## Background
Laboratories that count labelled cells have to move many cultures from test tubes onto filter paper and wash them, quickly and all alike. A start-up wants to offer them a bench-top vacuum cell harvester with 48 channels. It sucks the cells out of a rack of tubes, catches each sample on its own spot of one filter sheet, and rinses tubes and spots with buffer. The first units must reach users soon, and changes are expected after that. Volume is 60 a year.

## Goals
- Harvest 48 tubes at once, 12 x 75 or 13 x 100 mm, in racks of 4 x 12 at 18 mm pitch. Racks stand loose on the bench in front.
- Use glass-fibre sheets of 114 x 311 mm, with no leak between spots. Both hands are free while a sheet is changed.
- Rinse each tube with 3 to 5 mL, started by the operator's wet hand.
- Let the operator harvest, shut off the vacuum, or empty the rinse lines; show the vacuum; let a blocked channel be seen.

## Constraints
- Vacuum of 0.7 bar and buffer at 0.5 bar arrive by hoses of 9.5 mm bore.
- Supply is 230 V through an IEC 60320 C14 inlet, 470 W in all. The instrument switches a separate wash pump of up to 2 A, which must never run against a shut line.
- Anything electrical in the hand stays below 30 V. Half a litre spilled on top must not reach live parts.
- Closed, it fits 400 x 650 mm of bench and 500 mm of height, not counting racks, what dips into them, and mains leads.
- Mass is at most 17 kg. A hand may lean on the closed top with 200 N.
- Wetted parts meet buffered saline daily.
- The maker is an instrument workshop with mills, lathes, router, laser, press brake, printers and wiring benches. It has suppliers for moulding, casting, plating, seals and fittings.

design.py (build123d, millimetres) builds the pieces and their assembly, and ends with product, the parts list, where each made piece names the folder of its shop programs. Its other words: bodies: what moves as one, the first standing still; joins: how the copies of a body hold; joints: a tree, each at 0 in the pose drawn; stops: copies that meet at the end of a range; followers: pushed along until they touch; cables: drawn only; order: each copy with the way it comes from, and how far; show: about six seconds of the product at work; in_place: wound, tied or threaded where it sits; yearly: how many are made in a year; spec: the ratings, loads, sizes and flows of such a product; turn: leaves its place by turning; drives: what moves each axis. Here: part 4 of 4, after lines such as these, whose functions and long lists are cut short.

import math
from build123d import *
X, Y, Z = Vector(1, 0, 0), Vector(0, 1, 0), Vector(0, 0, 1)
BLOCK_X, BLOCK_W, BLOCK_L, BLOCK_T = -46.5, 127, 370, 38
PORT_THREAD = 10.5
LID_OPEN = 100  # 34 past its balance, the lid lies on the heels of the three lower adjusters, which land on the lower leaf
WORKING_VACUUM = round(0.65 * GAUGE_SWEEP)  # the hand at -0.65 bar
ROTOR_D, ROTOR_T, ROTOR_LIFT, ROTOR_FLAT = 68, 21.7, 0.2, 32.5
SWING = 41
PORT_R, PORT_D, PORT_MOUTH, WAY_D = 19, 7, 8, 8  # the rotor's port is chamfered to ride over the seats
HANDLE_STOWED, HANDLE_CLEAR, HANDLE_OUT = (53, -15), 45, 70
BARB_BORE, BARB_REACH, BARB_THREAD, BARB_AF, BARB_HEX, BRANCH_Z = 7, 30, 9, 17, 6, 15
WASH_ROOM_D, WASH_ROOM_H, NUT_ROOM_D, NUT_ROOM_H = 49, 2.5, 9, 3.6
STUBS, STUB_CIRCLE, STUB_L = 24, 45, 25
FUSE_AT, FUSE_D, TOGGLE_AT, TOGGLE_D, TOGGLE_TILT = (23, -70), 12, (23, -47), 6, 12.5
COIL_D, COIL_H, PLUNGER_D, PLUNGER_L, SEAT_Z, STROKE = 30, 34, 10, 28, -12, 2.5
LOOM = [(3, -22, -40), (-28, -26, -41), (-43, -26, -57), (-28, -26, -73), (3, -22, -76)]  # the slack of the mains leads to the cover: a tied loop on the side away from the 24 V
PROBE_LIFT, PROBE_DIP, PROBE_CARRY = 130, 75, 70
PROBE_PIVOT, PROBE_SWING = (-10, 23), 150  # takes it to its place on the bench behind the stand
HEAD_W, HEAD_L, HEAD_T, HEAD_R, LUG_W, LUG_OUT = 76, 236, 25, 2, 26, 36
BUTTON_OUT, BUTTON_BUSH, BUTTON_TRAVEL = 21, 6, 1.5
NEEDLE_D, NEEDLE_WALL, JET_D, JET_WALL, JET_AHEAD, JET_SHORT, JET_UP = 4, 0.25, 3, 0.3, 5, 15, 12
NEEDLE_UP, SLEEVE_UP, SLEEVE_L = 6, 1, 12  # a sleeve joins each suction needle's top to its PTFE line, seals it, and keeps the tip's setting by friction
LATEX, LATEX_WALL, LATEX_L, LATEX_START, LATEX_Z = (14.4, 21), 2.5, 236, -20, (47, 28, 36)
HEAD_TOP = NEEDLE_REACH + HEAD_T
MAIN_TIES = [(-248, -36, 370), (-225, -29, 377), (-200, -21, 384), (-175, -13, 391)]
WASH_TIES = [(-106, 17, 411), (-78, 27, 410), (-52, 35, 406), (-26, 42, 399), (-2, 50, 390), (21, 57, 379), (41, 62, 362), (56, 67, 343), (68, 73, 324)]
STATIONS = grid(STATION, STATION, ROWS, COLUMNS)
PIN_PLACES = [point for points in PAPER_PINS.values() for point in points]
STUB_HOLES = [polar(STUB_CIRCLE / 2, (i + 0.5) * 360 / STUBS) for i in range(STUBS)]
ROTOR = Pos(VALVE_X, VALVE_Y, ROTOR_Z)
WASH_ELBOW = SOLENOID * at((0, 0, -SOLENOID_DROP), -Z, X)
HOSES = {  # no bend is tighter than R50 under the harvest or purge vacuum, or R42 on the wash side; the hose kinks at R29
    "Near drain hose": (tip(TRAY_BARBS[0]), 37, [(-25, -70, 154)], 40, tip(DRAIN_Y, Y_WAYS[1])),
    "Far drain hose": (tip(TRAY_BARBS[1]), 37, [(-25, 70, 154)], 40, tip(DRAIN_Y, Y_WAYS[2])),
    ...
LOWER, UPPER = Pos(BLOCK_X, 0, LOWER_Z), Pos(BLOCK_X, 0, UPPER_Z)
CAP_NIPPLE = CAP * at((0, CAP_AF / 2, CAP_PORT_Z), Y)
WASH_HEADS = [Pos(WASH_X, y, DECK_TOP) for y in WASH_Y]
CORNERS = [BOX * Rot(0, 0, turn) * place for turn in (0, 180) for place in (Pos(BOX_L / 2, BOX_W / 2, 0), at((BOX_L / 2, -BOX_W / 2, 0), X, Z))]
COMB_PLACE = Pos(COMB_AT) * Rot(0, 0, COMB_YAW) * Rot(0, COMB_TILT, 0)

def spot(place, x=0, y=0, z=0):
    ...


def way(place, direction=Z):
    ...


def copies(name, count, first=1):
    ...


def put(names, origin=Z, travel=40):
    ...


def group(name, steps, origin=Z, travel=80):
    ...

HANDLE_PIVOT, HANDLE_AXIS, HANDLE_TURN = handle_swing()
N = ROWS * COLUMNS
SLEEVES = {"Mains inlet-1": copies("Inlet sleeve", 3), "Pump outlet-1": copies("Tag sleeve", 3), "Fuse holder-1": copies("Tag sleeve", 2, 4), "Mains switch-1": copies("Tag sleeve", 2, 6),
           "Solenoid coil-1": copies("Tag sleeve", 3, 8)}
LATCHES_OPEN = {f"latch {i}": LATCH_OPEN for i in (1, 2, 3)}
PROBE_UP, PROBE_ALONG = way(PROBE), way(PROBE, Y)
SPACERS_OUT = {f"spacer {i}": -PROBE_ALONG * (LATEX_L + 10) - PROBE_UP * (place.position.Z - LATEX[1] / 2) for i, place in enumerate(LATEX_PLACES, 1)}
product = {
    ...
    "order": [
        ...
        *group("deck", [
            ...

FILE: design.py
            *group("box", [
                put("Box chassis-1"), put(copies("Hanger nut", 2), -Z, 100), {"put": copies("Outlet nut", 2), "path": [[-4, 0, 0], [0, 0, -100]]}, put(copies("Board standoff", 4) + copies("Earth stud", 2)),
                {"put": copies("Corner seal", len(CORNERS)), "in_place": "poured"},
                *[put(c, -Z, 100) for c in ("Lock washer-1", "Earth lug-1", "Lock washer-2", "Earth nut-1", "Lock washer-3", "Earth lug-2", "Earth lug-3", "Lock washer-4", "Earth nut-2")],
                put("Relay board-1", -Z, 100), put(copies("Board screw", 4), -Z, 100),
                put("Mains inlet-1", X), {"put": ["Probe socket-1"], "path": [[-6, 0, 0], [0, 0, -100]]}, put(copies("Socket screw", 2), X), put(["Pump outlet-1", "Outlet flange-1"], X), put(copies("Outlet screw", 2), X),
                *[{"put": names, "path": [[-12, 0, 0], [0, 0, -100]]} for names in (["Socket boot-1"], SLEEVES["Mains inlet-1"], SLEEVES["Pump outlet-1"])],
                *group("cover", [
                    put("Box cover-1"), put(copies("Solenoid nut", 4), Z, 100),
                    put("Fuse holder-1", Y, 50), *[{"put": [c], "path": [[0, -40, 0], [0, 0, 100]]} for c in ("Fuse holder washer-1", "Fuse holder nut-1")],
                    {"put": ["Mains switch-1", "Mains switch lever-1"], "path": [[0, -9.3, 0], [0, -14, -3], [0, 0, 60]]}, *[{"put": [c], "path": [[0, 7.7, 0], [0, 14, 3]]} for c in ("Panel washer-1", "Panel nut-1")],
                    *[{"put": SLEEVES[part], "path": [[0, -6, 0], [0, 0, 100]]} for part in ("Fuse holder-1", "Mains switch-1")],
                    put("Earth screw-1", Y), *[{"put": [c], "path": [[0, -12, 0], [0, 0, 40]]} for c in ("Lock washer-5", "Earth lug-4", "Earth lug-5", "Lock washer-6", "Earth nut-3")],
                    *group("solenoid", [put(["Solenoid valve body-1", "Solenoid coil-1", "Solenoid plunger-1", *copies("Port ring", 2)]), put("Hose elbow-2", -Z), put("Hose tee-1", -X)], -Z),
                    put(copies("Solenoid screw", 4), -Z), put(SLEEVES["Solenoid coil-1"], Z, 60), {"put": copies("Loom tie", len(LOOM)), "in_place": "tied"}], -Z, 100),
                put(["Box screw-1", "Box screw-3"], -Y), put(["Box screw-2", "Box screw-4"], Y)], -Z),
            put(copies("Hanger screw", 2)),
            *group("lower block", [
                put("Lower block-1"), put(copies("Screen", N), Z, 2), put(copies("Paper pin", len(PIN_PLACES))), put("Gasket-1", -Z),
                *group("manifold", [put("Collection manifold-1"), put([*copies("Hose barb", 2, 3), "Gauge standpipe-1"], -Z)], -Z),
                put(copies("Manifold screw", 8), -Z, 50), put(copies("Post stud", 4), -Z), put(copies("Post", 4), -Z)]),
            put(copies("Post washer", 4), -Z), put(copies("Post screw", 4), -Z)]),
        put(copies("Deck screw", 4), Z, 50),
        *group("upper block", [
            put("Upper block-1"), put(copies("Station O-ring", N), -Z, 2), put(copies("Inlet fitting", N), Z, 10), put("Guard bar-1"), put("Guard screw-1"),
            put(copies("Strike", 3), -X), put(copies("Strike screw", 6), -X), put(copies("Upper adjuster", 3), X), put(copies("Upper adjuster screw", 6), X)]),
        *group("hinge", [put("Lower hinge leaf-1"), put("Upper hinge leaf-1"), put("Hinge pin-1", Y, 320), put(copies("Lower adjuster", 3), X), put(copies("Lower adjuster screw", 6), -X),
                         put(copies("Adjuster nut", 6), X, 6)], X, 40),
        put(copies("Lower leaf screw", 5), X), put("Lid stop-1", X), put("Stop screw-1", X, 50), put(copies("Pressure screw", 3)), put(copies("Upper leaf screw", 4), X),
        *[{"put": [f"Latch bracket-{i}", f"Latch lever-{i}", f"Latch hook-{i}"], "path": [[0, 0, 0.8], [-40, 0, 0]]} for i in (1, 2, 3)], put(copies("Latch screw", 6), -X),
        put(copies("Gauge spacer", 2), X),
        *group("gauge", [put("Gauge post-1"), put(["Gauge case-1", "Gauge dial-1", "Gauge pointer-1", "Gauge glass-1"], -X), put("Gauge cap-1", X), put("Gauge nipple-1", way(CAP_NIPPLE)),
                         put("Upper line clip-1", X), put(copies("Gauge screw", 2), X)], X),
        put("Lower line clip-1", X), put(copies("Gauge post screw", 2), X, 60),
        put("Y connector-1", -X, 120), put("Y connector-2", X, 80),
        *[{"put": [name + "-1"], "in_place": "threaded"} for name in HOSES],  # hoses are bent into place and pushed on their barbs
        *group("probe", [
            put("Probe head-1", PROBE_UP), put(copies("Suction needle", N), -PROBE_UP, HEAD_T + NEEDLE_UP + 1), put(copies("Wash needle", N), -PROBE_UP, HEAD_T + JET_UP + 1),
            put(copies("Suction tip", N), PROBE_UP, HEAD_TOP + JET_UP + 1), put(copies("Tube sleeve", N), PROBE_UP, SLEEVE_L + 1),
            put(["Wash button-1", "Wash button stem-1"], -PROBE_UP, 60), put("Panel washer-2", PROBE_UP), put("Panel nut-2", PROBE_UP), put("Wash button cap-1", PROBE_UP),
            {"put": ["Cord tie-1"], "in_place": "tied"}, put("Switch cover-1", -PROBE_UP), put(copies("Switch cover screw", 2), -PROBE_UP),
            put(copies("Latex spacer", 3), -PROBE_ALONG, LATEX_L + 10)], PROBE_UP),
        *group("comb", [put("Tube comb-1"), put("Comb rod-1", way(COMB_PLACE, X), 70)]),
        {"put": [*copies("Main tie", len(MAIN_TIES)), "Suction tie-1", *copies("Wash tie", len(WASH_TIES)), *copies("Branch tie", 7), "Line tie-1"], "in_place": "tied"},
        put(["Probe plug-1", "Plug clamp-1"], X),
    ],
    "show": [
        {"move": {"handle.slide": HANDLE_OUT, **{name: round(pull.length) for name, pull in SPACERS_OUT.items()}}, "seconds": 0.5},  # the packing comes out, the handle goes in
        {"move": {"handle.turn": HANDLE_TURN}, "seconds": 0.3},
        {"move": {"handle.slide": -HANDLE_CLEAR, "power": 2 * TOGGLE_TILT}, "seconds": 0.3},
        {"move": {"probe.slide": PROBE_DIP, "valve": -SWING, "gauge": WORKING_VACUUM}, "seconds": 0.8},  # harvest
        {"move": {"probe.slide": 0}, "seconds": 0.5},
        {"move": {"wash button": BUTTON_TRAVEL, "wash valve": STROKE}, "seconds": 0.4},  # rinse
        {"move": {"wash button": 0, "wash valve": 0}, "seconds": 0.3},
        {"move": {"valve": SWING, "gauge": 0}, "seconds": 0.7},  # purge
        {"move": {"valve": 0}, "seconds": 0.3},
        {"move": {**LATCHES_OPEN, "probe.slide": PROBE_CARRY}, "seconds": 0.7},
        {"move": {"block": LID_OPEN, "probe.turn": PROBE_SWING}, "seconds": 1.4},
        {"move": {"probe.slide": 0}, "seconds": 0.8},  # with the probe behind, the lid stays open by itself, but no stay locks it yet
    ],
    "spec": {
        "grams": 15000,
        "volts": 230, "watts": 470,  # 10 of its own, and the wash pump's 460 at most
        # The manifold and the harvest path are under vacuum: their 0.7 bar acts from outside
        "loads": [{"joint": "valve", "newton_metres": 2}, {"in": "Collection manifold-1", "bar": 0.7}, *[{"on": c, "newtons": 225, "way": [0, 0, -1]} for c in copies("Strike", 3)]],
        "flows": [
            {"of": "water", "bar": 0.7, "in": list(spot(UPPER, *STATIONS[0], BLOCK_T - PORT_THREAD - 8)), "out": list(spot(ROTOR, 0, PORT_R, ROTOR_T / 4)),
             "open": {"valve": -SWING}, "shut": {"valve": 0}, "bore": 1},
            {"of": "water", "bar": 0.5, "in": list(spot(WASH_ELBOW, BARB_REACH - 2, 0, BRANCH_Z)), "out": list(spot(WASH_HEADS[0], *STUB_HOLES[0], WASH_ROOM_H + STUB_L - 2)),
             "open": {"wash valve": STROKE}, "shut": {"wash valve": 0}, "bore": 2},
        ],
    },
}
